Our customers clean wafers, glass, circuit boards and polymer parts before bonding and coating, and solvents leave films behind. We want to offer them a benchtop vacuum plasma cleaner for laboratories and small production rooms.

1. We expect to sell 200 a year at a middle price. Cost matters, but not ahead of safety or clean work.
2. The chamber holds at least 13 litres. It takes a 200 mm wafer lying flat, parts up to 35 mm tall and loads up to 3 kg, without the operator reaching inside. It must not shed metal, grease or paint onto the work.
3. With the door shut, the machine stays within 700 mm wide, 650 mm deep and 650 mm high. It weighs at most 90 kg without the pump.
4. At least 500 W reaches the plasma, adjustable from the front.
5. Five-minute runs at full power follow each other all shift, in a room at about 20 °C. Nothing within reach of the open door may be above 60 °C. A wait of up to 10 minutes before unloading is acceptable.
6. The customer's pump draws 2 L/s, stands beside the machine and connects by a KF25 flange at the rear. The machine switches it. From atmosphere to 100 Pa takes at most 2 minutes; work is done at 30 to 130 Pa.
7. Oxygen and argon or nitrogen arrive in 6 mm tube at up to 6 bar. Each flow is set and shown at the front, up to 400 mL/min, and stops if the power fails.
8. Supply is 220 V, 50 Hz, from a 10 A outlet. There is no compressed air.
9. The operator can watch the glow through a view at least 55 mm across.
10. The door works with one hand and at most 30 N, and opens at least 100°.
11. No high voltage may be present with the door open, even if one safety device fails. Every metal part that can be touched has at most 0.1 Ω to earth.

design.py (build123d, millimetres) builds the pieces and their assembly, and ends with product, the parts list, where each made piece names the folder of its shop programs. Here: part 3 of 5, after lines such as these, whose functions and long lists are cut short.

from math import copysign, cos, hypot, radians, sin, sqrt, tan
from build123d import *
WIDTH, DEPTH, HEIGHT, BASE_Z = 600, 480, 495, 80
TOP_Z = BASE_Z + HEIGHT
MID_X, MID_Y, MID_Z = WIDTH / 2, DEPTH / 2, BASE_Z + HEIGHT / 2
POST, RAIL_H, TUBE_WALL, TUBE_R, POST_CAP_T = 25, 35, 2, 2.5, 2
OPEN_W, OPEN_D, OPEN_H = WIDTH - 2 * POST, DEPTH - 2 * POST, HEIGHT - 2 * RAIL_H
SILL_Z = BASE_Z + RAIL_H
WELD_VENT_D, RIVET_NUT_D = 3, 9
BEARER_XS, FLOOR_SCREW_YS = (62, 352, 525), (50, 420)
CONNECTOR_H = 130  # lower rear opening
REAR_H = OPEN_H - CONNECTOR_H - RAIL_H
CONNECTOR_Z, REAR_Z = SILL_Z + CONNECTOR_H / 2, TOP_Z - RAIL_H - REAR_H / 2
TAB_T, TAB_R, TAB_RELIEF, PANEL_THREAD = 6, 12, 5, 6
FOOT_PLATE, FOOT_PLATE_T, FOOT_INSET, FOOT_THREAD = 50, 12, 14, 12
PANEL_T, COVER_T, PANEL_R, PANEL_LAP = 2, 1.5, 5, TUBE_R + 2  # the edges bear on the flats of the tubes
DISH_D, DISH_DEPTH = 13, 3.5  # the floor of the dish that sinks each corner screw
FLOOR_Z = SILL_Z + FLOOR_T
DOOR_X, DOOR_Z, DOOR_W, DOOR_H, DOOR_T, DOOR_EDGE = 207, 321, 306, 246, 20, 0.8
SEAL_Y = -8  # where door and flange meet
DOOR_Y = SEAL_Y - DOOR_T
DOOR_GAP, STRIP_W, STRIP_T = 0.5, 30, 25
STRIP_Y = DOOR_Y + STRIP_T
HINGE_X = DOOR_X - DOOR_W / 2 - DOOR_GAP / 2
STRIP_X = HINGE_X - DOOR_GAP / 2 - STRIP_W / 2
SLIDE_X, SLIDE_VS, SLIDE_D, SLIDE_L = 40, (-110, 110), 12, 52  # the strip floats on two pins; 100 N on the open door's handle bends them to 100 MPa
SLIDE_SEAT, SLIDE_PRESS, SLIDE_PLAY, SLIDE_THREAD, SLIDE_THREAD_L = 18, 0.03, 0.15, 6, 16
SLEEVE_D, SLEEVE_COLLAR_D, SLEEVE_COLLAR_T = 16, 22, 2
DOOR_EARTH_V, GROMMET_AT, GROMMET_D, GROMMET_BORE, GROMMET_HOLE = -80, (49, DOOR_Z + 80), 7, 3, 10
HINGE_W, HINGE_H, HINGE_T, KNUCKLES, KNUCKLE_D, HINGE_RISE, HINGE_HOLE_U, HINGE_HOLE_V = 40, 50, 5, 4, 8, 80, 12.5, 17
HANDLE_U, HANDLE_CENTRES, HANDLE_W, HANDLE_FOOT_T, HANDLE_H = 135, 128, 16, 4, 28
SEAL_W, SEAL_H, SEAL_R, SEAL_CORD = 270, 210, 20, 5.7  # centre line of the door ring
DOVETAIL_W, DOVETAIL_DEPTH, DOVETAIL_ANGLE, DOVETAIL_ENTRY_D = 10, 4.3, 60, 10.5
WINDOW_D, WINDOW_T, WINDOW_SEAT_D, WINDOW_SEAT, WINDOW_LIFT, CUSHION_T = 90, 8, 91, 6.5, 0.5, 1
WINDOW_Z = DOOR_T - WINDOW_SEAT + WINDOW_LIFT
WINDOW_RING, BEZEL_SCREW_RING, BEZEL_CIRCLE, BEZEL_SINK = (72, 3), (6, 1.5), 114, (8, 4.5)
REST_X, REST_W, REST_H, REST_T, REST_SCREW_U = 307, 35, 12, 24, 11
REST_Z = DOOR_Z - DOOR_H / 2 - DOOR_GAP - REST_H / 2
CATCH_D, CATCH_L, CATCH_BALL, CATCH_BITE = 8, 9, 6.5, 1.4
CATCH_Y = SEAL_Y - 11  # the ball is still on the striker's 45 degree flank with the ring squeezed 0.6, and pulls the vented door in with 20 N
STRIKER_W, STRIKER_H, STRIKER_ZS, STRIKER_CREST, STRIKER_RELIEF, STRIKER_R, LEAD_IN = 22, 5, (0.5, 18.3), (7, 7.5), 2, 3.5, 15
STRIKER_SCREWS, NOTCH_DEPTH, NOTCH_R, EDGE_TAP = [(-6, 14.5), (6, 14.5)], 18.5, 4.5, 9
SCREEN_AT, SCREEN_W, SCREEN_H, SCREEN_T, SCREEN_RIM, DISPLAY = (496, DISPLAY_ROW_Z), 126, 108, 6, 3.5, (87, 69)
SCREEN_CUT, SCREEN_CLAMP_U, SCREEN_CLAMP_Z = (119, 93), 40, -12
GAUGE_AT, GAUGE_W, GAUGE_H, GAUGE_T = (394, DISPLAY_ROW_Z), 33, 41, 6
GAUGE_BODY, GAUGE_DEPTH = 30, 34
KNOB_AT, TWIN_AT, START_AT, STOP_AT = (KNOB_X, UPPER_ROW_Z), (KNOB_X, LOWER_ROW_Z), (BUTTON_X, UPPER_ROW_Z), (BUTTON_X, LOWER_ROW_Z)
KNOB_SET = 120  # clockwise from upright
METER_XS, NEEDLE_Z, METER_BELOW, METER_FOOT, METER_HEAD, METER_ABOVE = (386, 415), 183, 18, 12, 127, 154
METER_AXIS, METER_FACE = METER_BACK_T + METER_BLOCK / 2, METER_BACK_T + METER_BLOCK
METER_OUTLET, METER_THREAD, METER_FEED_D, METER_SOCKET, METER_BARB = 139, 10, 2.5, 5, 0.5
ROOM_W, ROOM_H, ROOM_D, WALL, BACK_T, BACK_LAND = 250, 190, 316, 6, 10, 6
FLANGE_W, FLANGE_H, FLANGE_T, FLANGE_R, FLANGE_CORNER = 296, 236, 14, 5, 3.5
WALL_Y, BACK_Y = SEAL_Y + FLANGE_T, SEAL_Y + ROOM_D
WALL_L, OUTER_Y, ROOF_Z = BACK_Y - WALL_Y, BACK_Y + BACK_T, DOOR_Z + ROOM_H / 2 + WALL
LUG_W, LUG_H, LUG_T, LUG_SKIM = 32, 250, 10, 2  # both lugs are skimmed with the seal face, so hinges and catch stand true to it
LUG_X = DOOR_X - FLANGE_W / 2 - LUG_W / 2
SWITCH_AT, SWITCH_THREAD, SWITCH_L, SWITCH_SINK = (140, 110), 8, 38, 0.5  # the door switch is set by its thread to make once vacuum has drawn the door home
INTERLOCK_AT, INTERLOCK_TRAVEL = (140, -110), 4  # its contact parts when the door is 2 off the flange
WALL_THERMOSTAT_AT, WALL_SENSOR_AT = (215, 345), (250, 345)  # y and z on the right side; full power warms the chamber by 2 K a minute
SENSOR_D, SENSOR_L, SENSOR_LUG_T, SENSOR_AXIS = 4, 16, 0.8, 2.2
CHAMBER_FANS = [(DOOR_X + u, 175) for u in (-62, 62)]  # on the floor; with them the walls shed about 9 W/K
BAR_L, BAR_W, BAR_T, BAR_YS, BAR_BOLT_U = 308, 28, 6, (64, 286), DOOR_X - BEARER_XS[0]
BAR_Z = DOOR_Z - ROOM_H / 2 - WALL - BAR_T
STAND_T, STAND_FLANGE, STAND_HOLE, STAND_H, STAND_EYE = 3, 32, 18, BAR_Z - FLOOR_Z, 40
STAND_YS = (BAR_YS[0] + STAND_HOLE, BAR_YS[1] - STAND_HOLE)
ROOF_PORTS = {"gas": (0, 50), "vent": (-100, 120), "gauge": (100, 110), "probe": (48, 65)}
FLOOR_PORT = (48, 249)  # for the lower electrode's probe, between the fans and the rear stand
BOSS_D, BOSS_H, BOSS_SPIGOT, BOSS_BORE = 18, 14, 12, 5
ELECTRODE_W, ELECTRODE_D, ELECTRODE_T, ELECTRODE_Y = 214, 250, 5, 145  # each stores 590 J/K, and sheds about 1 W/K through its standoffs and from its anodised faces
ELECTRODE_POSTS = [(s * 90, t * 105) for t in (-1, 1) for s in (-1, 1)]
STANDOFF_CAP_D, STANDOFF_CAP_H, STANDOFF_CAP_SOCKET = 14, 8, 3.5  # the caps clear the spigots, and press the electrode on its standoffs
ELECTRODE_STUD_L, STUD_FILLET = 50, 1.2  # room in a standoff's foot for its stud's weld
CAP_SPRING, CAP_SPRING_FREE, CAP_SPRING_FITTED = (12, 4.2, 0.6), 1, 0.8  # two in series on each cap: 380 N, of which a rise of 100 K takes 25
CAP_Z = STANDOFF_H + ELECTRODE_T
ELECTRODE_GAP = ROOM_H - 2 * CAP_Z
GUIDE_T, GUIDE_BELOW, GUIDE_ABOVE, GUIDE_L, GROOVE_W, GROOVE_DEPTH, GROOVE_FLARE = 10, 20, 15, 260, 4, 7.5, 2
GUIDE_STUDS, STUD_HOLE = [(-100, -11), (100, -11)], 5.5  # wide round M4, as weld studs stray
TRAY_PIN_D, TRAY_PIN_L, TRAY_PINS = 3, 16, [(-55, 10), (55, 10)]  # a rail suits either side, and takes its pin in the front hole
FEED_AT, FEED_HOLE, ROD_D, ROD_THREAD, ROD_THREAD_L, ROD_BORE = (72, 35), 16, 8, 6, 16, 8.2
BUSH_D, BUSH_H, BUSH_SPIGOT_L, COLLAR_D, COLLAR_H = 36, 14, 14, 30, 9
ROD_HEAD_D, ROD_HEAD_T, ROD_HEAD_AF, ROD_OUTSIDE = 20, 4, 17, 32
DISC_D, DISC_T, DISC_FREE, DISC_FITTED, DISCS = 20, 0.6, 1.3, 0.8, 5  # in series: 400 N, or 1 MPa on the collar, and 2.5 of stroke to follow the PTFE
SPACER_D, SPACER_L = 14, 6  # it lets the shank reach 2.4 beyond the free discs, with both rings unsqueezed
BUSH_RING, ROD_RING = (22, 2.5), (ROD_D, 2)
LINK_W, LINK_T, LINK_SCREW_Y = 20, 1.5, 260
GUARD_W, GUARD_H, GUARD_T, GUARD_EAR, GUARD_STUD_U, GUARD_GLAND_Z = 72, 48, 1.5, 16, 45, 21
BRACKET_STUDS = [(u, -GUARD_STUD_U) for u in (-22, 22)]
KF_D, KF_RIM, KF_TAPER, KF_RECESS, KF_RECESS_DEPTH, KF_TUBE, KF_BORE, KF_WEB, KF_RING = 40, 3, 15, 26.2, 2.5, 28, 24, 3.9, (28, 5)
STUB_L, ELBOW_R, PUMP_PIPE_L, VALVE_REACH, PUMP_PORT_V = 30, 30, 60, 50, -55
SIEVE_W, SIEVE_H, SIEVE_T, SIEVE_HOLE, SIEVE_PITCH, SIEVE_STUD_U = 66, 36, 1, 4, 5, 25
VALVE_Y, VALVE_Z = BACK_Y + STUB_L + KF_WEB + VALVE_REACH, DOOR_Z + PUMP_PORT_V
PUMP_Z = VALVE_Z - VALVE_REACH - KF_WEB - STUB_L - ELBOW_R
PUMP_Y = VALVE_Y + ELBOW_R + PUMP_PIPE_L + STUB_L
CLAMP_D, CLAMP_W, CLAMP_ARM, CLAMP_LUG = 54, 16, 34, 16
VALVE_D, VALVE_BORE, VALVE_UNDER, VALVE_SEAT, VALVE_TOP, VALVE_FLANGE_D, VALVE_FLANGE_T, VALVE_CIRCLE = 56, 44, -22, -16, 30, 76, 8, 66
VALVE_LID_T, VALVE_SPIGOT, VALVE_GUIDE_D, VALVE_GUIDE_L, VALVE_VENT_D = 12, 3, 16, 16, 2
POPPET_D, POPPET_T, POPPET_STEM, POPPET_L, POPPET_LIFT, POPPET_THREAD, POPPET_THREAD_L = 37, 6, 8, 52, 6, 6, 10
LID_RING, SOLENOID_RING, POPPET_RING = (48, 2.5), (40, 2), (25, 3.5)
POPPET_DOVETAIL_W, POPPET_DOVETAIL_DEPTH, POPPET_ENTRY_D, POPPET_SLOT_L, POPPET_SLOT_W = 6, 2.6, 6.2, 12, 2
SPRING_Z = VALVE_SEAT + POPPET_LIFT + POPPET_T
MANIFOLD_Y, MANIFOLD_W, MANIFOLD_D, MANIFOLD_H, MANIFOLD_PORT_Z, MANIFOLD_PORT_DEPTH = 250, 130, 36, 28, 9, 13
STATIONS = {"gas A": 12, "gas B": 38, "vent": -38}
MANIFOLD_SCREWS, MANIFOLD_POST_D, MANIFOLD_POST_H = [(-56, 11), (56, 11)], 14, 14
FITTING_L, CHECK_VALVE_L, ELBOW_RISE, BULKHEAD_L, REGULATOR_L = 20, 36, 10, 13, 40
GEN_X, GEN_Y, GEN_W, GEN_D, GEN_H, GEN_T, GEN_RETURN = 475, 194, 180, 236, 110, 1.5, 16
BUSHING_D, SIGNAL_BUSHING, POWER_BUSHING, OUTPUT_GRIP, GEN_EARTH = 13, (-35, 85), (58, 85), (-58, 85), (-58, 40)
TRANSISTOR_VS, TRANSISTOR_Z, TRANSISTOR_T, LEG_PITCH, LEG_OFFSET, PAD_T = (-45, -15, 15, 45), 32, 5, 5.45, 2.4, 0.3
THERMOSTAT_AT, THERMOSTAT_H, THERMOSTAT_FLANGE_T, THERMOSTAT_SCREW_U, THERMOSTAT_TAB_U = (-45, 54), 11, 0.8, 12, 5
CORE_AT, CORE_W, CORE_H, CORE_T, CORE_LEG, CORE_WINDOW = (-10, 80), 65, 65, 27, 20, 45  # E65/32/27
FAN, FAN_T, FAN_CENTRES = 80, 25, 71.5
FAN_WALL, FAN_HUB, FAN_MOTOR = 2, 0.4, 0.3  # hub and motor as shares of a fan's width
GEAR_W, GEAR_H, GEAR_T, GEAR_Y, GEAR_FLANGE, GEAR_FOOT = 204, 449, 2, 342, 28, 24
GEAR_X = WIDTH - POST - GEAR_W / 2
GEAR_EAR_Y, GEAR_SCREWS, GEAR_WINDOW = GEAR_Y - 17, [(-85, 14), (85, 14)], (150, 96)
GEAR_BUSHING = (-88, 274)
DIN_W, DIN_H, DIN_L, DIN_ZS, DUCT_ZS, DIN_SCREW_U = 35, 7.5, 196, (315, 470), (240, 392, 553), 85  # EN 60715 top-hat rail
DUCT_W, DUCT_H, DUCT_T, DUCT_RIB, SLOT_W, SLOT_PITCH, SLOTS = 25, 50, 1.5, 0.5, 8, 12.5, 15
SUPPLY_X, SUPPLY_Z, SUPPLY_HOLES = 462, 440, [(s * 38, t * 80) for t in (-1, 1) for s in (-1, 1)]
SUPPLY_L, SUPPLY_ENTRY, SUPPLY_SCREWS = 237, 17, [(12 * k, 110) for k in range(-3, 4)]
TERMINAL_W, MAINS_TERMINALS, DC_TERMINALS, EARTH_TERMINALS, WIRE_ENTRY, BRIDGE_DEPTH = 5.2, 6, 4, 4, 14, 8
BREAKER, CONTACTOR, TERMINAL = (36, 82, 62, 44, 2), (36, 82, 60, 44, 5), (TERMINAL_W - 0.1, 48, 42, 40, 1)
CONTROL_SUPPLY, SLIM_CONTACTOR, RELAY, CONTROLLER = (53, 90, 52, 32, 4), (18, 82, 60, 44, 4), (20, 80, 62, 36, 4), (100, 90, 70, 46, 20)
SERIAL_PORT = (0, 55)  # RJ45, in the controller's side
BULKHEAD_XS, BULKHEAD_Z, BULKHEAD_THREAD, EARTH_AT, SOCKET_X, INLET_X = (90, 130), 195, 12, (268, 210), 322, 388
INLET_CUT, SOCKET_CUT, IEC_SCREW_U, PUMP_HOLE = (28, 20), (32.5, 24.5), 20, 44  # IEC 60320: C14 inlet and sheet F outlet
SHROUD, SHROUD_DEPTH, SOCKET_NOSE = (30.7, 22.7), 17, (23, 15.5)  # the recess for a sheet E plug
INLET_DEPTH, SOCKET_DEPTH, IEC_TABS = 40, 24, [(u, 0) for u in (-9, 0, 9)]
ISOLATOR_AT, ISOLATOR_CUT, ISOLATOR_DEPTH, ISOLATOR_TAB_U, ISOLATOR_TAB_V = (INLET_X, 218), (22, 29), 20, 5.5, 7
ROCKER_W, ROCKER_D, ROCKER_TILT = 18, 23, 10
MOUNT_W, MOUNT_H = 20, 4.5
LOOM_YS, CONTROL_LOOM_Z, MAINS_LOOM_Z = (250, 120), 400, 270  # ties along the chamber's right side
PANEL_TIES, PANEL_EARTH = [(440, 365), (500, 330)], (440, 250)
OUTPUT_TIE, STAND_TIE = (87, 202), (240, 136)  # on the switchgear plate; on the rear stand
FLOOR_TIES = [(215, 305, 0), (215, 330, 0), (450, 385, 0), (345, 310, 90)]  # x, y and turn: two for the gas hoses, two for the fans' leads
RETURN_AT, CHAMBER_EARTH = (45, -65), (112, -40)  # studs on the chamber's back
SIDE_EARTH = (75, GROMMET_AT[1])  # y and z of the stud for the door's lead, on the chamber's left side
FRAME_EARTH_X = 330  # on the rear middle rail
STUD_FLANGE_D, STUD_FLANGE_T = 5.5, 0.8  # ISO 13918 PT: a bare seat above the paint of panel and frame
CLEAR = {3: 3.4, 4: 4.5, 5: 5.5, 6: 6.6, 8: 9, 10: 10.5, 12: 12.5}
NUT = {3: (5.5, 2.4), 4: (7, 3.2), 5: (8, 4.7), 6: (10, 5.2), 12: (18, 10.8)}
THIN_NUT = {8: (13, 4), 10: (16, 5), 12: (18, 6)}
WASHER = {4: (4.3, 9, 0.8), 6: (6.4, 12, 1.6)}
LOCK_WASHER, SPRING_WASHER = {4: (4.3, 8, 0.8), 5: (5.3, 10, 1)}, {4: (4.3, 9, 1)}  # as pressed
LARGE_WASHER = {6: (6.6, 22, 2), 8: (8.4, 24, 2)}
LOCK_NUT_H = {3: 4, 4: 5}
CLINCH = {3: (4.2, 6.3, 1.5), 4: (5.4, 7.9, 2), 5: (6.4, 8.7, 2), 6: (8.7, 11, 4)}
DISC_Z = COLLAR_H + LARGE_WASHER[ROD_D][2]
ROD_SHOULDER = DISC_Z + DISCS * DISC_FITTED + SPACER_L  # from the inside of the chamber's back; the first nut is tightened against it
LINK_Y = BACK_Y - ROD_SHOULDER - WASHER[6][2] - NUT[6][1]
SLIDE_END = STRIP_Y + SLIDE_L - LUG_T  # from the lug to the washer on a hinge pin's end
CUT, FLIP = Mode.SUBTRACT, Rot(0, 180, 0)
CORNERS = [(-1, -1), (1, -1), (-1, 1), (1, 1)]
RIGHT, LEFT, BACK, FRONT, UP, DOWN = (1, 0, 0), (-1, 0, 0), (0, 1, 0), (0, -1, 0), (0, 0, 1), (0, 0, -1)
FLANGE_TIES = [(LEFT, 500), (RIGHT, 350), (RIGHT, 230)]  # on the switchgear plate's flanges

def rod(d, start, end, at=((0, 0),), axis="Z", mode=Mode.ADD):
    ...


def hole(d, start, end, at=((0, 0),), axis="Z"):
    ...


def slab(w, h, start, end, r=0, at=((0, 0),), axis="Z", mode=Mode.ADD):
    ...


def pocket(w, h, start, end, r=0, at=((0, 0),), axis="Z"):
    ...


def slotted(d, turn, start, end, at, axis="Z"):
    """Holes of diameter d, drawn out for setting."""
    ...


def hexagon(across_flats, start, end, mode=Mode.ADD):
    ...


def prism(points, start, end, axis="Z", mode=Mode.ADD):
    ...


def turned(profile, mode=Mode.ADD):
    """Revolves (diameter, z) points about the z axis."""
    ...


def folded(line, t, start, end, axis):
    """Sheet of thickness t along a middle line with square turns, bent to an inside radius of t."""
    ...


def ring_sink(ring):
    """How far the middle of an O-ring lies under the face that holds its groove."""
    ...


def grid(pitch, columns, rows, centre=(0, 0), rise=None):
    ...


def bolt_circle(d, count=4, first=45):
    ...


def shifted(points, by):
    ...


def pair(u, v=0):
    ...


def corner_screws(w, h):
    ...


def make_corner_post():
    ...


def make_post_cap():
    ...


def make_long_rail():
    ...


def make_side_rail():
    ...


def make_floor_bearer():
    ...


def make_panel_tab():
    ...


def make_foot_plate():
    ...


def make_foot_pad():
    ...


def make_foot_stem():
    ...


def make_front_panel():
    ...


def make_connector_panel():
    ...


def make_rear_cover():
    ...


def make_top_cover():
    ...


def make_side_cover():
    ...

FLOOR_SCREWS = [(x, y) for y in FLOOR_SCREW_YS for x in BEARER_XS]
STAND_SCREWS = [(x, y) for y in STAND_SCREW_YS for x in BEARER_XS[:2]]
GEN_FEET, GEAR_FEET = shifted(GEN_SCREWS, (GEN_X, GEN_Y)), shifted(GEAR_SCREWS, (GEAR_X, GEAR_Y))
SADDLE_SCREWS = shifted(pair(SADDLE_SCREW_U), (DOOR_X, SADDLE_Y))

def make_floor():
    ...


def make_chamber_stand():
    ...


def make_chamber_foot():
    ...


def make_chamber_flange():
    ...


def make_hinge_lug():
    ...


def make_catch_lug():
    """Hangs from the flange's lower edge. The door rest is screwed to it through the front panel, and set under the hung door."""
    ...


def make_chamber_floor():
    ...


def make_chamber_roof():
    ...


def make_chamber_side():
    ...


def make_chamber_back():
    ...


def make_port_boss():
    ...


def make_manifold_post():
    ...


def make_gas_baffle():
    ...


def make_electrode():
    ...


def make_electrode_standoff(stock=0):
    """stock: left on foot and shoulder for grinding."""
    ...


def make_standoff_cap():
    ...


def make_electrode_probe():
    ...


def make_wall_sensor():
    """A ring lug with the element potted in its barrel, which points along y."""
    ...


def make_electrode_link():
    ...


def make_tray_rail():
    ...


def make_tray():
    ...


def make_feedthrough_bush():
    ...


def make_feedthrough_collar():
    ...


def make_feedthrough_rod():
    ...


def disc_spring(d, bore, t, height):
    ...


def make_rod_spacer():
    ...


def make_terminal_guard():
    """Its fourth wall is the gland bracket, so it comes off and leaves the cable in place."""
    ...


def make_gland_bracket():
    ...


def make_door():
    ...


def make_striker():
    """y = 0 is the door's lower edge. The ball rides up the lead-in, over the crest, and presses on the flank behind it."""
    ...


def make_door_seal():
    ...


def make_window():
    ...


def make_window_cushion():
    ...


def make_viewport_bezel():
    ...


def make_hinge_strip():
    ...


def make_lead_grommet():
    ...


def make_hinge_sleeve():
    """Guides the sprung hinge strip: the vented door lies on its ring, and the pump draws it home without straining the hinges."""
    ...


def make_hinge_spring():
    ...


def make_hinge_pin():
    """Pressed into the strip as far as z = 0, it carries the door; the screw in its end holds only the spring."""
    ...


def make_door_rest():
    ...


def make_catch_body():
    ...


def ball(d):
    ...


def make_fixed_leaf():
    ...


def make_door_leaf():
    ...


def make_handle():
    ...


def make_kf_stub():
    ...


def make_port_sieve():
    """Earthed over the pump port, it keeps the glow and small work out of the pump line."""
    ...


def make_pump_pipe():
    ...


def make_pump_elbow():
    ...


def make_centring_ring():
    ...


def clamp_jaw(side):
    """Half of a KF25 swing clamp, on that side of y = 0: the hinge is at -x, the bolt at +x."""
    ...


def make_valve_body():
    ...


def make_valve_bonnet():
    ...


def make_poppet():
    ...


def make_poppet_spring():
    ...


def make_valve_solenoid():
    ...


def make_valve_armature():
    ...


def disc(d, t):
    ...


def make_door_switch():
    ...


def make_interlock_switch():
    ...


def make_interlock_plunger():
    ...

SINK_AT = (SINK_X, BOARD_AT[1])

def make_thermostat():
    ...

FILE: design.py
def fan_frame(width, t, screws):
    with BuildPart() as part:
        slab(width, width, 0, t, 4)
        hole(width - 2 * FAN_WALL, 0, t)
        hole(CLEAR[4], 0, t, screws)
        slab(width, 3, t - 3, t)
        slab(3, width, t - 3, t)
        rod(FAN_HUB * width, t - 3, t)
        rod(FAN_MOTOR * width, 6, t)
    return part.part


def fan_rotor(width, t):
    root, tip = FAN_HUB * width / 2 - 2.5, width / 2 - FAN_WALL - 1.5
    with BuildPart() as part:
        with Locations((0, 0, (t - 1) / 2)), PolarLocations((root + tip) / 2, 7):
            Box(tip - root, t - 7, 1.2, rotation=(50, 0, 0))
        rod(FAN_HUB * width, 3, t - 4)
        hole(FAN_MOTOR * width + 0.1, 6, t)
    return part.part


def snap_ears(across, width, length, barb):
    """Two ears that spring out of a body of that size behind the sheet."""
    pocket(width + 2, 4, -length, 0, at=grid(across, 1, 2))
    for s in (-1, 1):
        prism([(s * (across / 2 + v), z) for v, z in ((-1, -length), (0, -length), (barb, -PANEL_T), (barb - 1, -PANEL_T))], -width / 2, width / 2, "X")


def cable_bushing(bore):
    with BuildPart() as part:
        rod(BUSHING_D + 3, 0, 1.5)
        rod(BUSHING_D - 0.1, -10, 0)
        snap_ears(BUSHING_D - 0.4, 3, 8.5, 0.6)
        Hole(bore / 2)
    return part.part


# Switchgear


def make_switchgear_plate():
    side, middle = (GEAR_W - GEAR_T) / 2, -GEAR_T / 2
    flat = GEAR_W / 2 - 2 * GEAR_T
    with BuildPart() as part:
        folded([(-side, -GEAR_FLANGE), (-side, middle), (side, middle), (side, -GEAR_FLANGE)], GEAR_T, 2 * GEAR_T, GEAR_H, "Z")
        folded([(GEAR_FOOT, GEAR_T / 2), (middle, GEAR_T / 2), (middle, GEAR_H)], GEAR_T, -flat, flat, "X")
        slotted(CLEAR[5], 0, 0, GEAR_T, GEAR_SCREWS)
        slotted(CLEAR[6], 90, 0, GEAR_W, [(GEAR_EAR_Y - GEAR_Y, TOP_Z - RAIL_H / 2 - FLOOR_Z)], "X")
        pocket(*GEAR_WINDOW, -GEAR_T, 0, 4, [(GEN_X - GEAR_X, GEN_H / 2 + 4)], "Y")
        hole(CLINCH[4][0], -GEAR_T, 0, [p for z in DIN_ZS + DUCT_ZS for p in pair(DIN_SCREW_U, z - FLOOR_Z)], "Y")
        hole(CLEAR[4], -GEAR_T, 0, shifted(SUPPLY_HOLES, (SUPPLY_X - GEAR_X, SUPPLY_Z - FLOOR_Z)), "Y")
        hole(BUSHING_D, -GEAR_T, 0, shifted([GEAR_BUSHING], (0, -FLOOR_Z)), "Y")
    return part.part


def make_din_rail():
    with BuildPart() as part:
        slab(DIN_L, 27, 0, DIN_H)
        slab(DIN_L, DIN_W, DIN_H - 1, DIN_H)
        pocket(DIN_L, 25, 1, DIN_H)
        hole(CLEAR[4], 0, 1, pair(DIN_SCREW_U))
    return part.part


def make_wire_duct():
    with BuildPart() as part:
        slab(DIN_L, DUCT_W, 0, DUCT_H)
        slab(DIN_L, DUCT_W + 2 * DUCT_RIB, DUCT_H - 2, DUCT_H)
        pocket(DIN_L, DUCT_W - 2 * DUCT_T, DUCT_T, DUCT_H)
        pocket(SLOT_W, DUCT_W, 8, DUCT_H, at=grid(SLOT_PITCH, SLOTS, 1))
        hole(CLEAR[4], 0, DUCT_T, pair(DIN_SCREW_U))
    return part.part


def make_duct_lid():
    rib, wall = DUCT_W / 2 + DUCT_RIB + 0.1, DUCT_W / 2 + 0.05
    hook = [(rib, 0), (rib, -2.1), (wall, -2.1), (wall, -3), (rib, -6)]
    with BuildPart() as part:
        slab(DIN_L, 2 * rib + 2, -6, 1.2)
        prism([*hook, *[(-y, z) for y, z in hook[::-1]]], -DIN_L, DIN_L, "X", CUT)
    return part.part


def make_flanged_stud():
    with BuildPart() as part:
        rod(STUD_FLANGE_D, -STUD_FLANGE_T, 0)
        rod(4, 0, 10)
    return part.part


def make_tie_mount():
    with BuildPart() as part:
        slab(MOUNT_W, MOUNT_W, 0, 1.5, 2)
        slab(8, 8, 1.5, MOUNT_H, 1)
        pocket(4, MOUNT_W, 1.5, 3.2)
    return part.part


def rail_device(w, h, depth, shoulder, poles, face=None):
    """A unit that clips on the rail, whose lips lie under z = 0, with a row of screw terminals on each shoulder."""
    with BuildPart() as part:
        slab(w, h, -4, shoulder)
        slab(w, min(45, h - 24), shoulder, depth)
        pocket(w, DIN_W, -1, 0)
        prism([(-DIN_W / 2 + 0.6, -1), (DIN_W / 2 - 0.6, -1), (DIN_W / 2 + 0.5, -4), (-DIN_W / 2 - 0.5, -4)], -w, w, "X", CUT)
        for s in (-1, 1):
            hole(3.6, shoulder - 3, shoulder, grid(w / poles, poles, 1, (0, s * (h / 2 - 6))))
            hole(3.6, s * h / 2, s * (h / 2 - 3), grid(w / poles, poles, 1, (0, shoulder - WIRE_ENTRY)), "Y")
        if face:
            slab(face[0], face[1], depth, depth + face[2], 1)
    return part.part


def make_controller():
    with BuildPart() as part:
        add(rail_device(*CONTROLLER))
        slab(16, 14, 0, CONTROLLER[0] / 2 + 1, 1, [SERIAL_PORT], "X")
    return part.part


def make_terminal():
    with BuildPart() as part:
        add(rail_device(*TERMINAL))
        hole(2, TERMINAL[2] - BRIDGE_DEPTH, TERMINAL[2])
    return part.part


def terminal_bridge(poles):
    with BuildPart() as part:
        slab(poles * TERMINAL_W - 1, 4, 0, 3)
        rod(2, -BRIDGE_DEPTH, 0, grid(TERMINAL_W, poles, 1))
    return part.part


def make_generator_supply():
    with BuildPart() as part:
        slab(100, SUPPLY_L, 0, 41, 1)
        pocket(100, 16, 22, 41, at=[(0, 110.5)])
        hole(6, 19, 22, SUPPLY_SCREWS)
        pocket(4, 190, 38, 41, at=grid(9, 10, 1, (0, -8)))
        hole(4, 0, 8, SUPPLY_HOLES)
    return part.part


def iec_connector(cut, depth):
    slab(50, cut[1] + 4, 0, 3, 5)
    slab(cut[0] - 0.2, cut[1] - 0.2, -depth, 0, 2)
    slab(0.8, 6.3, -depth - 9, -depth, at=IEC_TABS)
    hole(CLEAR[3], 0, 3, pair(IEC_SCREW_U))


def iec_outline(w, h, corner=4.7):
    half = [(w / 2, -h / 2), (w / 2, h / 2 - corner), (w / 2 - corner, h / 2)]
    return [*half, *[(-u, v) for u, v in half[::-1]]]


IEC_PINS = [(-7, -2), (0, 2), (7, -2)]


def make_mains_inlet():
    with BuildPart() as part:
        iec_connector(INLET_CUT, INLET_DEPTH)
        prism(iec_outline(24.4, 16.4), -14, 3, mode=CUT)
        slab(2, 4, -14, 0, at=IEC_PINS)
    return part.part


def make_pump_socket():
    with BuildPart() as part:
        iec_connector(SOCKET_CUT, SOCKET_DEPTH)
        pocket(*SHROUD, 3 - SHROUD_DEPTH, 3, 2)
        prism(iec_outline(*SOCKET_NOSE), 3 - SHROUD_DEPTH, 3)
        pocket(2.4, 5, 3 - SHROUD_DEPTH, 3, at=IEC_PINS)
    return part.part


def make_mains_switch():
    w, h = (size - 0.2 for size in ISOLATOR_CUT)
    with BuildPart() as part:
        slab(w + 3, h + 3, 0, 2.5, 1.5)
        slab(w, h, -ISOLATOR_DEPTH, 0, 1)
        snap_ears(h, 8, 16, 0.7)
        pocket(ROCKER_W + 0.2, ROCKER_D + 0.4, -7, 2.5)
        hole(2.1, -ROCKER_W / 2 - 1.1, ROCKER_W / 2 + 1.1, axis="X")
        slab(0.8, 6.3, -ISOLATOR_DEPTH - 9, -ISOLATOR_DEPTH, at=[(s * ISOLATOR_TAB_U, t * ISOLATOR_TAB_V) for s, t in CORNERS])
    return part.part


def make_mains_rocker():
    with BuildPart() as part:
        rod(ROCKER_D, -ROCKER_W / 2, ROCKER_W / 2, axis="X")
        prism([(-ROCKER_D, -4), (ROCKER_D, -4), (ROCKER_D, 7), (0, 3), (-ROCKER_D, 7)], -ROCKER_W, ROCKER_W, "X", Mode.INTERSECT)
        rod(2, -ROCKER_W / 2 - 1, ROCKER_W / 2 + 1, axis="X")
    return part.part


# Standard parts


def cap_screw(d, length):
    with BuildPart() as part:
        rod(d, -length, 0)
        rod({3: 5.5, 4: 7, 5: 8.5, 6: 10}[d], 0, d)
        hexagon({3: 2.5, 4: 3, 5: 4, 6: 5}[d], 0.45 * d, d, CUT)
    return part.part


def vented_screw(d, length):
    with BuildPart() as part:
        add(cap_screw(d, length))
        Hole(0.5)
    return part.part


def button_screw(d, length):
    head, key = {3: (5.7, 2), 4: (7.6, 2.5), 5: (9.5, 3), 6: (10.5, 4)}[d]
    high = 0.55 * d
    with BuildPart() as part:
        with BuildSketch(Plane.XZ):
            with BuildLine():
                Polyline((0.23 * head, high), (0, high), (0, -length), (d / 2, -length), (d / 2, 0), (head / 2, 0), (head / 2, 0.15 * high))
                RadiusArc((head / 2, 0.15 * high), (0.23 * head, high), -0.6 * head)
            make_face()
        revolve(axis=Axis.Z)
        hexagon(key, 0.4 * high, high, CUT)
    return part.part


def countersunk_screw(d, length):
    with BuildPart() as part:
        turned([(0, -length), (d, -length), (d, -0.62 * d), (2.24 * d, 0), (0, 0)])
        hexagon({3: 2, 4: 2.5, 5: 3}[d], -0.45 * d, 0, CUT)
    return part.part


def set_screw(d, length):
    with BuildPart() as part:
        rod(d, -length, 0)
        hexagon(d / 2, -d / 2, 0, CUT)
    return part.part


def nut(d, sizes=NUT):
    flats, high = sizes[d]
    with BuildPart() as part:
        hexagon(flats, 0, high)
        turned([(d, 0), (flats, 0), (1.2 * flats, 0.07 * flats), (1.2 * flats, high - 0.07 * flats), (flats, high), (d, high)], Mode.INTERSECT)
    return part.part


def lock_nut(d):
    flats, high = NUT[d]
    with BuildPart() as part:
        add(nut(d))
        turned([(d, high), (0.94 * flats, high), (0.8 * flats, LOCK_NUT_H[d]), (d, LOCK_NUT_H[d])])
    return part.part


def wing_nut():
    with BuildPart() as part:
        turned([(0, 0), (10, 0), (8, 6.5), (0, 6.5)])
        for s in (-1, 1):
            prism([(s * 3.5, 2.3), (s * 4.6, 2.3), (s * 9.5, 6), (s * 12.5, 11.5), (s * 8.5, 13), (s * 3.5, 6.5)], -1, 1, "Y")
        Hole(2.5)
    return part.part


def washer(d, sizes=WASHER):
    bore, outside, thick = sizes[d]
    with BuildPart() as part:
        rod(outside, 0, thick)
        Hole(bore / 2)
    return part.part


def lock_washer(d):
    with BuildPart() as part:
        add(washer(d, LOCK_WASHER))
        with PolarLocations(LOCK_WASHER[d][1] / 2, 11):
            Box(2, 0.3, d, mode=CUT)
    return part.part


def clinch_nut(d):
    shank, body, high = CLINCH[d]
    with BuildPart() as part:
        turned([(d, -0.9), (shank, -0.9), (shank, 0), (body, 0), (body, high), (d, high)])
    return part.part


def sleeve(outside, length, thread, depth):
    with BuildPart() as part:
        rod(outside, 0, length)
        hole(thread, length - depth, length)
    return part.part


def o_ring(ring):
    with BuildPart() as part:
        Torus(sum(ring) / 2, ring[1] / 2)
    return part.part


def make_cable_gland():
    with BuildPart() as part:
        turned([(0, -8), (12, -8), (12, 5.5), (16.8, 5.5), (16.8, 16), (15.9, 17.1), (12, 22), (0, 22)])
        hexagon(15, 0, 3.5)
        Hole(2.1)
    return part.part


# Places


def put(x, y, z, way=UP):
    """A place whose z axis points that way; on upright faces its y axis points up."""
    return Location(Plane((x, y, z), x_dir={BACK: LEFT, RIGHT: BACK, LEFT: FRONT}.get(way, RIGHT), z_dir=way))


def spots(place, points, z=0, turn=Rot(0, 0, 0)):
    return [place * Pos(u, v, z) * turn for u, v in points]


def panel(at):
    return put(at[0], -PANEL_T, at[1], FRONT)


def point(place, x=0, y=0, z=0):
    return [round(c, 3) for c in (place * Pos(x, y, z)).position]


def tabs(place, w, h):
    turns = [Rot(0, 0, 180), Rot(180, 0, 0), FLIP, Rot(0, 0, 0)]
    return [place * Pos(u, v, -DISH_DEPTH - TAB_T / 2) * turn for (u, v), turn in zip(corner_screws(w, h), turns)]


def copies(piece, last, first=1):
    return [f"{piece}-{k}" for k in range(first, last + 1)]


if __name__ == "__main__":
    corners = [(MID_X + s * (WIDTH - POST) / 2, MID_Y + t * (DEPTH - POST) / 2) for s, t in CORNERS]
    feet = [Pos(MID_X + s * (MID_X - FOOT_INSET), MID_Y + t * (MID_Y - FOOT_INSET)) * Rot(0, 0, a) for (s, t), a in zip(CORNERS, (0, 90, 270, 180))]
    low_z, high_z, middle_z = BASE_Z + RAIL_H / 2, TOP_Z - RAIL_H / 2, SILL_Z + CONNECTOR_H + RAIL_H / 2
    half_turn = Rot(0, 0, 180)
    front, connectors, rear = put(MID_X, 0, MID_Z, FRONT), put(MID_X, DEPTH, CONNECTOR_Z, BACK), put(MID_X, DEPTH, REAR_Z, BACK)
    left, right, top = put(0, MID_Y, MID_Z, LEFT), put(WIDTH, MID_Y, MID_Z, RIGHT), put(MID_X, MID_Y, TOP_Z)
    openings = [(front, OPEN_W, OPEN_H, PANEL_T), (connectors, OPEN_W, CONNECTOR_H, PANEL_T), (rear, OPEN_W, REAR_H, COVER_T),
                (left, OPEN_D, OPEN_H, COVER_T), (right, OPEN_D, OPEN_H, COVER_T), (top, OPEN_W, OPEN_D, COVER_T)]
    gear_ear = put(WIDTH - POST, GEAR_EAR_Y, high_z, RIGHT)

    flange, back = put(DOOR_X, SEAL_Y, DOOR_Z, FRONT), put(DOOR_X, BACK_Y, DOOR_Z, FRONT)
    wall_y = WALL_Y + WALL_L / 2
    bar_bolts = [p for y in BAR_YS for p in shifted(pair(BAR_BOLT_U), (DOOR_X, y))]
    ports = {name: put(DOOR_X + u, y, ROOF_Z) for name, (u, y) in ROOF_PORTS.items()}
    floor_port = put(DOOR_X + FLOOR_PORT[0], FLOOR_PORT[1], BAR_Z + BAR_T, DOWN)
    posts = [put(DOOR_X + u, ELECTRODE_Y + v, DOOR_Z - way[2] * ROOM_H / 2, way) for way in (UP, DOWN) for u, v in ELECTRODE_POSTS]
    guides = [put(DOOR_X - way[0] * ROOM_W / 2, ELECTRODE_Y, DOOR_Z, way) for way in (RIGHT, LEFT)]
    guide_studs = [p for guide in guides for p in spots(guide, GUIDE_STUDS)]
    link_ends = [put(DOOR_X + FEED_AT[0], LINK_SCREW_Y, DOOR_Z - way[2] * ELECTRODE_GAP / 2, way) for way in (UP, DOWN)]
    wall_thermostat, wall_sensor = [put(DOOR_X + ROOM_W / 2 + WALL, *at, RIGHT) for at in (WALL_THERMOSTAT_AT, WALL_SENSOR_AT)]
    feed = put(DOOR_X + FEED_AT[0], OUTER_Y, DOOR_Z + FEED_AT[1], BACK)
    feed_inside = back * Pos(*FEED_AT)

    sieve = back * Pos(0, PUMP_PORT_V)
    guard_studs, sieve_studs, bracket_studs = spots(feed, pair(GUARD_STUD_U)), spots(sieve, pair(SIEVE_STUD_U)), spots(feed, BRACKET_STUDS)
    wall_seats = [p * Pos(0, 0, t) for studs, t in ((guide_studs, GUIDE_T), (guard_studs, GUARD_T), (sieve_studs, SIEVE_T), (bracket_studs, GUARD_T)) for p in studs]
    gland = put(*point(feed, 0, -GUARD_W / 2, GUARD_GLAND_Z), DOWN)
    stack = CAP_Z + STANDOFF_CAP_H
    spring_rims = [post * Pos(0, 0, stack + WASHER[4][2] + CAP_SPRING_FITTED) for post in posts]
    discs = [feed_inside * Pos(0, 0, DISC_Z + (k + k % 2) * DISC_FITTED) * Rot(0, 180 * (k % 2), 0) for k in range(DISCS)]
    sensor, interlock = spots(flange, [SWITCH_AT, INTERLOCK_AT], turn=FLIP)

    door_face = flange * Pos(0, 0, DOOR_T)
    hinges = [put(HINGE_X, DOOR_Y, DOOR_Z + s * HINGE_RISE, FRONT) for s in (-1, 1)]
    slides = [put(SLIDE_X, LUG_T, DOOR_Z + v, BACK) for v in SLIDE_VS]
    rest, catch = panel((REST_X, REST_Z)), put(REST_X, CATCH_Y, REST_Z + REST_H / 2)
    rest_seats = spots(rest, pair(REST_SCREW_U), -PANEL_T - LUG_T, FLIP)
    striker = put(REST_X, SEAL_Y, DOOR_Z - DOOR_H / 2, FRONT)
    door_earth = put(*point(flange, -DOOR_W / 2, DOOR_EARTH_V, DOOR_T / 2), LEFT)
    grommet, side_earth = put(GROMMET_AT[0], LUG_T, GROMMET_AT[1], BACK), put(DOOR_X - ROOM_W / 2 - WALL, *SIDE_EARTH, LEFT)

    valve = put(DOOR_X, VALVE_Y, VALVE_Z)
    valve_top, poppet = valve * Pos(0, 0, VALVE_TOP + VALVE_LID_T), valve * Pos(0, 0, VALVE_SEAT + POPPET_LIFT)
    unions = [put(DOOR_X, VALVE_Y - VALVE_REACH - KF_WEB / 2, VALVE_Z, FRONT), valve * Pos(0, 0, -VALVE_REACH - KF_WEB / 2)]
    manifold = put(DOOR_X, MANIFOLD_Y, ROOF_Z + MANIFOLD_POST_H)
    pilots = spots(manifold, [(u, 0) for u in STATIONS.values()], MANIFOLD_H)
    inlets = [put(*point(manifold, u, -MANIFOLD_D / 2, MANIFOLD_PORT_Z), FRONT) for u in STATIONS.values()]
    outlets = [put(*point(manifold, way[0] * MANIFOLD_W / 2, 0, MANIFOLD_PORT_Z), way) for way in (RIGHT, LEFT)]

    screen, gauge, knob, twin = panel(SCREEN_AT), panel(GAUGE_AT), panel(KNOB_AT), panel(TWIN_AT)
    buttons = [panel(START_AT), panel(STOP_AT)]
    knob_set = knob * Rot(0, 0, -KNOB_SET)
    screen_clamps = [screen * Rot(0, 0, a) * Pos(s * SCREEN_CLAMP_U, SCREEN_CUT[1] / 2 + 3.5, SCREEN_CLAMP_Z) for a in (0, 180) for s in (-1, 1)]
    meters = [panel((x, NEEDLE_Z)) for x in METER_XS]
    bores = [put(x, -PANEL_T - METER_AXIS, NEEDLE_Z) for x in METER_XS]
    nipples = [meter * Pos(0, v) for meter in meters for v in (0, METER_OUTLET)]
    bosses = {name: port * Pos(0, 0, BOSS_H) for name, port in ports.items()}
    probes = [bosses["probe"], floor_port * Pos(0, 0, BOSS_H)]
    bulkheads = [put(x, DEPTH + PANEL_T, BULKHEAD_Z, BACK) for x in BULKHEAD_XS]
    regulators = [bulkhead * Pos(0, 0, -BULKHEAD_L) * FLIP for bulkhead in bulkheads]
    fittings = {"gas": bosses["gas"], "mixed": outlets[0], "display": gauge * Pos(0, 0, -GAUGE_DEPTH) * FLIP,
                **{f"supply {c}": regulator * Pos(0, 0, REGULATOR_L) for c, regulator in zip("AB", regulators)}}
    elbows = {"vent": bosses["vent"] * Rot(0, 0, 90), "gauge": bosses["gauge"], "air": outlets[1]}

    generator = put(GEN_X, GEN_Y, FLOOR_Z)
    sink, core = generator * Pos(*SINK_AT, GEN_T), generator * Pos(*CORE_AT, GEN_T + CORE_H / 2)
    transistors = [put(*point(sink, 0, v, TRANSISTOR_Z), LEFT) for v in TRANSISTOR_VS]
    thermostat = put(*point(sink, 0, *THERMOSTAT_AT), LEFT)
    fans = [put(GEN_X, GEN_Y + GEN_D / 2, FLOOR_Z + GEN_H / 2, BACK), put(GEN_X, DEPTH - FAN_T, CONNECTOR_Z, BACK)]
    fan_sheets = GEN_T, PANEL_T
    fan_seats = [fan * face * Pos(0, 0, t) for fan, face, t in zip(fans, (FLIP, Pos(0, 0, FAN_T)), fan_sheets)]
    chamber_fans = [put(x, y, FLOOR_Z) for x, y in CHAMBER_FANS]
    gear = put(GEAR_X, GEAR_Y, 0, BACK)
    supply = put(SUPPLY_X, GEAR_Y - GEAR_T, SUPPLY_Z, FRONT) * half_turn
    power_rail, control_rail = spots(gear, [(0, z) for z in DIN_ZS], DIN_H)
    breaker, contactor, pump_contactor, generator_contactor, relay = spots(power_rail, [(-77, 0), (-39, 0), (-11, 0), (8, 0), (28, 0)])
    control_supply, controller = spots(control_rail, [(-68, 0), (42, 0)])
    strip, dc_strip = power_rail * Pos(66, 0), control_rail * Pos(-25, 0)
    row = spots(strip, grid(TERMINAL_W, MAINS_TERMINALS + EARTH_TERMINALS, 1))
    terminals, earth_terminals = row[:MAINS_TERMINALS] + spots(dc_strip, grid(TERMINAL_W, DC_TERMINALS, 1)), row[MAINS_TERMINALS:]
    ducts = spots(gear, [(0, z) for z in DUCT_ZS])
    *bushings, output_grip, case_earth = [put(GEN_X + u, GEN_Y + way[1] * GEN_D / 2, FLOOR_Z + v, way)
                                          for way, (u, v) in ((FRONT, SIGNAL_BUSHING), (BACK, POWER_BUSHING), (BACK, OUTPUT_GRIP), (BACK, GEN_EARTH))]
    bushings.append(put(GEAR_X + GEAR_BUSHING[0], GEAR_Y, GEAR_BUSHING[1], BACK))
    chamber_studs = [put(DOOR_X + u, OUTER_Y, DOOR_Z + v, BACK) for u, v in (RETURN_AT, CHAMBER_EARTH)]
    panel_earth = put(PANEL_EARTH[0], STUD_FLANGE_T, PANEL_EARTH[1], BACK)
    frame_earth = put(FRAME_EARTH_X, DEPTH - POST - STUD_FLANGE_T, middle_z, FRONT)
    bonds = [*chamber_studs, panel_earth, case_earth, frame_earth, side_earth]
    side_mounts = [put(DOOR_X + ROOM_W / 2 + WALL, y, z, RIGHT) for z in (CONTROL_LOOM_Z, MAINS_LOOM_Z) for y in LOOM_YS]
    panel_mounts = [put(x, 0, z, BACK) * Rot(0, 0, turn) for (x, z), turn in zip(PANEL_TIES, (0, 90))]
    plate_mounts = [put(GEAR_X + way[0] * GEAR_W / 2, GEAR_EAR_Y, z, way) * Rot(0, 0, 90) for way, z in FLANGE_TIES] + spots(gear, [OUTPUT_TIE])
    floor_mounts = [Pos(x, y, FLOOR_Z) * Rot(0, 0, turn) for x, y, turn in FLOOR_TIES]
    mounts = [*side_mounts, *panel_mounts, *plate_mounts, *floor_mounts, put(STAND_TIE[0], STAND_YS[1] - STAND_T / 2, STAND_TIE[1], FRONT)]
    sockets = [put(x, DEPTH + PANEL_T, CONNECTOR_Z, BACK) for x in (INLET_X, SOCKET_X)]
    isolator = put(ISOLATOR_AT[0], DEPTH + PANEL_T, ISOLATOR_AT[1], BACK)
    earth = put(EARTH_AT[0], DEPTH, EARTH_AT[1], FRONT)
    earth_seats = [earth, earth * Pos(0, 0, LOCK_WASHER[5][2] + NUT[5][1])]

    def each(places, piece, offset=Pos(0, 0, 0)):
        return [place * offset * piece for place in places]

    def lift(z):
        return Pos(0, 0, z)

    assembly = Compound(children=[
        *each(spots(lift(BASE_Z), corners), make_corner_post()),  # Corner post
        *each(spots(lift(TOP_Z - POST_CAP_T), corners), make_post_cap()),  # Post cap
        *each([Pos(MID_X, POST / 2, z) for z in (low_z, high_z)] + [Pos(MID_X, DEPTH - POST / 2, z) * half_turn for z in (low_z, middle_z, high_z)], make_long_rail()),  # Long rail
        *each([Pos(POST / 2, MID_Y, z) * half_turn for z in (low_z, high_z)] + [Pos(WIDTH - POST / 2, MID_Y, z) for z in (low_z, high_z)], make_side_rail()),  # Side rail
        *each([Pos(x, MID_Y, low_z) for x in BEARER_XS], make_floor_bearer()),  # Floor bearer
        *each([p for place, w, h, _ in openings for p in tabs(place, w, h)], make_panel_tab()),  # Panel tab
        *each(feet, make_foot_plate(), lift(BASE_Z)),  # Foot plate
        *each(feet, make_foot_pad()),  # Foot pad
        *each(feet, make_foot_stem()),  # Foot stem
        *each(feet, nut(FOOT_THREAD), lift(BASE_Z - FOOT_PLATE_T) * FLIP),  # Foot nut
        *each([*spots(lift(SILL_Z), FLOOR_SCREWS + STAND_SCREWS, turn=FLIP), gear_ear], sleeve(RIVET_NUT_D, 14, 6, 14)),  # Rivet nut
        Pos(MID_X, MID_Y, SILL_Z) * make_floor(),  # Floor-1
        *each(spots(lift(SILL_Z), GEN_FEET + GEAR_FEET + SADDLE_SCREWS, turn=FLIP), clinch_nut(5)),  # Floor nut
        *each([*spots(lift(FLOOR_Z), FLOOR_SCREWS), *spots(lift(FLOOR_Z + STAND_T), STAND_SCREWS), gear_ear * lift(-GEAR_T) * FLIP], cap_screw(6, 16)),  # Frame screw
        front * make_front_panel(),  # Front panel-1
        connectors * make_connector_panel(),  # Connector panel-1
        rear * make_rear_cover(),  # Rear cover-1
        *each([left, right], make_side_cover()),  # Side cover
        top * make_top_cover(),  # Top cover-1
        *each([p for place, w, h, t in openings for p in spots(place, corner_screws(w, h), t - DISH_DEPTH)], button_screw(PANEL_THREAD, 10)),  # Panel screw

        *each([Pos(DOOR_X, STAND_YS[0], FLOOR_Z), Pos(DOOR_X, STAND_YS[1], FLOOR_Z) * half_turn], make_chamber_stand()),  # Chamber stand
        *each(spots(lift(BAR_Z - STAND_T), bar_bolts, turn=FLIP), clinch_nut(6)),  # Stand nut
        *each(spots(lift(BAR_Z + BAR_T), bar_bolts), washer(6)),  # Chamber washer
        *each(spots(lift(BAR_Z + BAR_T + WASHER[6][2]), bar_bolts), cap_screw(6, 16)),  # Chamber screw
        *each([Pos(DOOR_X, y, BAR_Z) for y in BAR_YS], make_chamber_foot()),  # Chamber foot
        Pos(DOOR_X, wall_y, BAR_Z + BAR_T) * make_chamber_floor(),  # Chamber floor-1
        Pos(DOOR_X, wall_y, ROOF_Z - WALL) * make_chamber_roof(),  # Chamber roof-1
        *each([put(DOOR_X + way[0] * ROOM_W / 2, wall_y, DOOR_Z, way) for way in (LEFT, RIGHT)], make_chamber_side()),  # Chamber side
        back * make_chamber_back(),  # Chamber back-1
        flange * make_chamber_flange(),  # Chamber flange-1
        put(LUG_X, 0, DOOR_Z, FRONT) * make_hinge_lug(),  # Hinge lug-1
        put(REST_X, 0, DOOR_Z - FLANGE_H / 2, FRONT) * make_catch_lug(),  # Catch lug-1
        *each([*ports.values(), floor_port], make_port_boss()),  # Port boss
        *each(spots(manifold, MANIFOLD_SCREWS, -MANIFOLD_POST_H), make_manifold_post()),  # Manifold post
        ports["gas"] * lift(-WALL) * FLIP * make_gas_baffle(),  # Gas baffle-1
        sensor * lift(SWITCH_SINK) * make_door_switch(),  # Door switch-1
        interlock * lift(SWITCH_SINK) * make_interlock_switch(),  # Interlock switch-1
        interlock * make_interlock_plunger(),  # Interlock plunger-1
        *each([sensor, interlock], nut(SWITCH_THREAD, THIN_NUT), lift(FLANGE_T)),  # Door switch nut
        wall_thermostat * make_thermostat(),  # Wall thermostat-1
        wall_sensor * make_wall_sensor(),  # Wall sensor-1
        *each([*spots(wall_thermostat, pair(THERMOSTAT_SCREW_U)), wall_sensor], disc(3, 6)),  # Thermostat stud
        *each([*spots(wall_thermostat, pair(THERMOSTAT_SCREW_U), THERMOSTAT_FLANGE_T), wall_sensor * lift(SENSOR_LUG_T)], nut(3)),  # Thermostat nut

        *each(posts, disc(4, ELECTRODE_STUD_L)),  # Electrode stud
        *each(posts, make_electrode_standoff()),  # Electrode standoff
        *each([Pos(DOOR_X, ELECTRODE_Y, DOOR_Z + z) for z in (-ELECTRODE_GAP / 2 - ELECTRODE_T, ELECTRODE_GAP / 2)], make_electrode()),  # Electrode
        *each(posts, make_standoff_cap(), lift(CAP_Z)),  # Standoff cap
        *each(posts, washer(4), lift(stack)),  # Electrode washer
        *each([rim * turn for turn in (FLIP, lift(0)) for rim in spring_rims], disc_spring(*CAP_SPRING, CAP_SPRING_FITTED)),  # Electrode spring
        *each([rim * lift(z) for z in (0, NUT[4][1]) for rim in spring_rims], nut(4), lift(CAP_SPRING_FITTED)),  # Electrode nut
        *each(probes, make_electrode_probe()),  # Electrode probe
        Pos(DOOR_X + FEED_AT[0], LINK_Y, DOOR_Z) * make_electrode_link(),  # Electrode link-1
        *each(link_ends, clinch_nut(4), lift(-ELECTRODE_T) * FLIP),  # Link nut
        *each(link_ends, washer(4, SPRING_WASHER), lift(LINK_T)),  # Link washer
        *each(link_ends, cap_screw(4, 10), lift(LINK_T + SPRING_WASHER[4][2])),  # Link screw
        *each(guide_studs, disc(4, 16)),  # Wall stud
        *each(guard_studs + chamber_studs + sieve_studs + bracket_studs, disc(4, 8)),  # Back stud
        side_earth * disc(4, 8),  # Side stud-1
        *each(guides, make_tray_rail()),  # Tray rail
        *each([guide * Pos(*at) for guide, at in zip(guides, TRAY_PINS)], disc(TRAY_PIN_D, TRAY_PIN_L)),  # Tray pin
        sieve * make_port_sieve(),  # Port sieve-1
        *each(wall_seats, washer(4)),  # Wall washer
        *each(wall_seats, nut(4), lift(WASHER[4][2])),  # Wall nut
        Pos(DOOR_X, ELECTRODE_Y - GUIDE_L / 2, DOOR_Z) * make_tray(),  # Tray-1
        feed * make_feedthrough_bush(),  # Feedthrough bush-1
        feed * make_feedthrough_rod(),  # Feedthrough rod-1
        feed_inside * make_feedthrough_collar(),  # Feedthrough collar-1
        feed * lift(-ring_sink(BUSH_RING)) * o_ring(BUSH_RING),  # Bush O-ring-1
        feed * lift(BUSH_H - ring_sink(ROD_RING)) * o_ring(ROD_RING),  # Rod O-ring-1
        feed_inside * lift(COLLAR_H) * washer(ROD_D, LARGE_WASHER),  # Collar washer-1
        *each(discs, disc_spring(DISC_D, ROD_BORE, DISC_T, DISC_FITTED)),  # Rod spring
        feed_inside * lift(ROD_SHOULDER - SPACER_L) * make_rod_spacer(),  # Rod spacer-1
        *each([feed_inside * lift(ROD_SHOULDER), feed * lift(BUSH_H + ROD_HEAD_T)], washer(6)),  # Rod washer
        *each([feed_inside * lift(ROD_SHOULDER + WASHER[6][2]), feed_inside * lift(BACK_Y - LINK_Y + LINK_T), feed * lift(BUSH_H + ROD_HEAD_T + WASHER[6][2])], nut(6)),  # Rod nut
        feed * make_terminal_guard(),  # Terminal guard-1
        feed * make_gland_bracket(),  # Gland bracket-1
        gland * make_cable_gland(),  # Guard gland-1
        gland * lift(-GUARD_T) * FLIP * nut(12, THIN_NUT),  # Gland nut-1

        flange * make_door(),  # Door-1
        flange * lift(DOVETAIL_DEPTH - SEAL_CORD / 2) * make_door_seal(),  # Door seal-1
        flange * lift(WINDOW_Z - ring_sink(WINDOW_RING)) * o_ring(WINDOW_RING),  # Window O-ring-1
        flange * lift(WINDOW_Z) * make_window(),  # Window-1
        flange * lift(WINDOW_Z + WINDOW_T) * make_window_cushion(),  # Window cushion-1
        door_face * make_viewport_bezel(),  # Viewport bezel-1
        *each(spots(door_face, bolt_circle(BEZEL_CIRCLE), ring_sink(BEZEL_SCREW_RING)), o_ring(BEZEL_SCREW_RING)),  # Bezel O-ring
        *each(spots(flange, bolt_circle(BEZEL_CIRCLE), BEZEL_SINK[1], FLIP), vented_screw(4, 25)),  # Bezel screw
        door_face * Pos(HANDLE_U, 0) * make_handle(),  # Handle-1
        *each(spots(door_face, [(HANDLE_U, s * HANDLE_CENTRES / 2) for s in (-1, 1)], HANDLE_FOOT_T), countersunk_screw(5, 12)),  # Handle screw
        striker * make_striker(),  # Striker-1
        *each([put(*point(striker, u, STRIKER_RELIEF, z), DOWN) for u, z in STRIKER_SCREWS], countersunk_screw(3, 10)),  # Striker screw
        door_earth * lift(LOCK_WASHER[4][2]) * button_screw(4, 8),  # Bonding screw-1
        grommet * make_lead_grommet(),  # Lead grommet-1
        put(STRIP_X, STRIP_Y, DOOR_Z, FRONT) * make_hinge_strip(),  # Hinge strip-1
        *each(slides, make_hinge_sleeve()),  # Hinge sleeve
        *each(slides, make_hinge_spring(), lift(SLEEVE_COLLAR_T)),  # Hinge spring
        *each(slides, make_hinge_pin(), lift(STRIP_Y - LUG_T)),  # Hinge pin
        *each(slides, washer(SLIDE_THREAD, LARGE_WASHER), lift(SLIDE_END)),  # Hinge washer
        *each(slides, button_screw(SLIDE_THREAD, 16), lift(SLIDE_END + LARGE_WASHER[SLIDE_THREAD][2])),  # Hinge bolt
        *each(hinges, make_fixed_leaf()),  # Fixed leaf
        *each(hinges, make_door_leaf()),  # Door leaf
        *each([hinge * Pos(s * HINGE_HOLE_U, t * HINGE_HOLE_V, HINGE_T) for s in (-1, 1) for hinge in hinges for t in (-1, 1)], countersunk_screw(4, 12)),  # Hinge screw
        rest * make_door_rest(),  # Door rest-1
        *each(rest_seats, washer(4)),  # Rest washer
        *each(rest_seats, cap_screw(4, 20), lift(WASHER[4][2])),  # Rest screw
        catch * make_catch_body(),  # Catch body-1
        catch * lift(DOOR_GAP + CATCH_BITE - CATCH_BALL / 2) * ball(CATCH_BALL),  # Catch ball-1

        *each([unions[0] * lift(KF_WEB / 2), *[u * lift(-KF_WEB / 2) * FLIP for u in unions], put(DOOR_X, PUMP_Y, PUMP_Z, FRONT)], make_kf_stub()),  # KF25 stub
        *each(unions, make_centring_ring()),  # Centring ring
        *each(unions, o_ring(KF_RING)),  # KF O-ring
        *each(unions, clamp_jaw(-1)),  # Clamp bolt jaw
        *each(unions, clamp_jaw(1)),  # Clamp nut jaw
        *each(unions, disc(4, 12), Pos(-CLAMP_ARM, 0, -6)),  # Clamp pin
        *each(unions, wing_nut(), Pos(CLAMP_ARM, CLAMP_LUG) * Rot(-90, 0, 0)),  # Clamp wing nut
        valve * make_valve_body(),  # Valve body-1
        valve * lift(VALVE_TOP) * make_valve_bonnet(),  # Valve bonnet-1
        valve * lift(VALVE_TOP - ring_sink(LID_RING)) * o_ring(LID_RING),  # Bonnet O-ring-1
        *each(spots(valve_top, bolt_circle(VALVE_CIRCLE)), cap_screw(4, 20)),  # Bonnet screw
        poppet * make_poppet(),  # Poppet-1
        poppet * lift(POPPET_DOVETAIL_DEPTH - POPPET_RING[1] / 2) * o_ring(POPPET_RING),  # Poppet O-ring-1
        valve * lift(SPRING_Z) * make_poppet_spring(),  # Poppet spring-1
        valve_top * make_valve_solenoid(),  # Valve solenoid-1
        poppet * lift(POPPET_L) * make_valve_armature(),  # Valve armature-1
        valve_top * lift(-ring_sink(SOLENOID_RING)) * o_ring(SOLENOID_RING),  # Solenoid O-ring-1
        Pos(DOOR_X, VALVE_Y + ELBOW_R, PUMP_Z + ELBOW_R) * make_pump_elbow(),  # Pump elbow-1
        put(DOOR_X, VALVE_Y + ELBOW_R, PUMP_Z, BACK) * make_pump_pipe(),  # Pump pipe-1
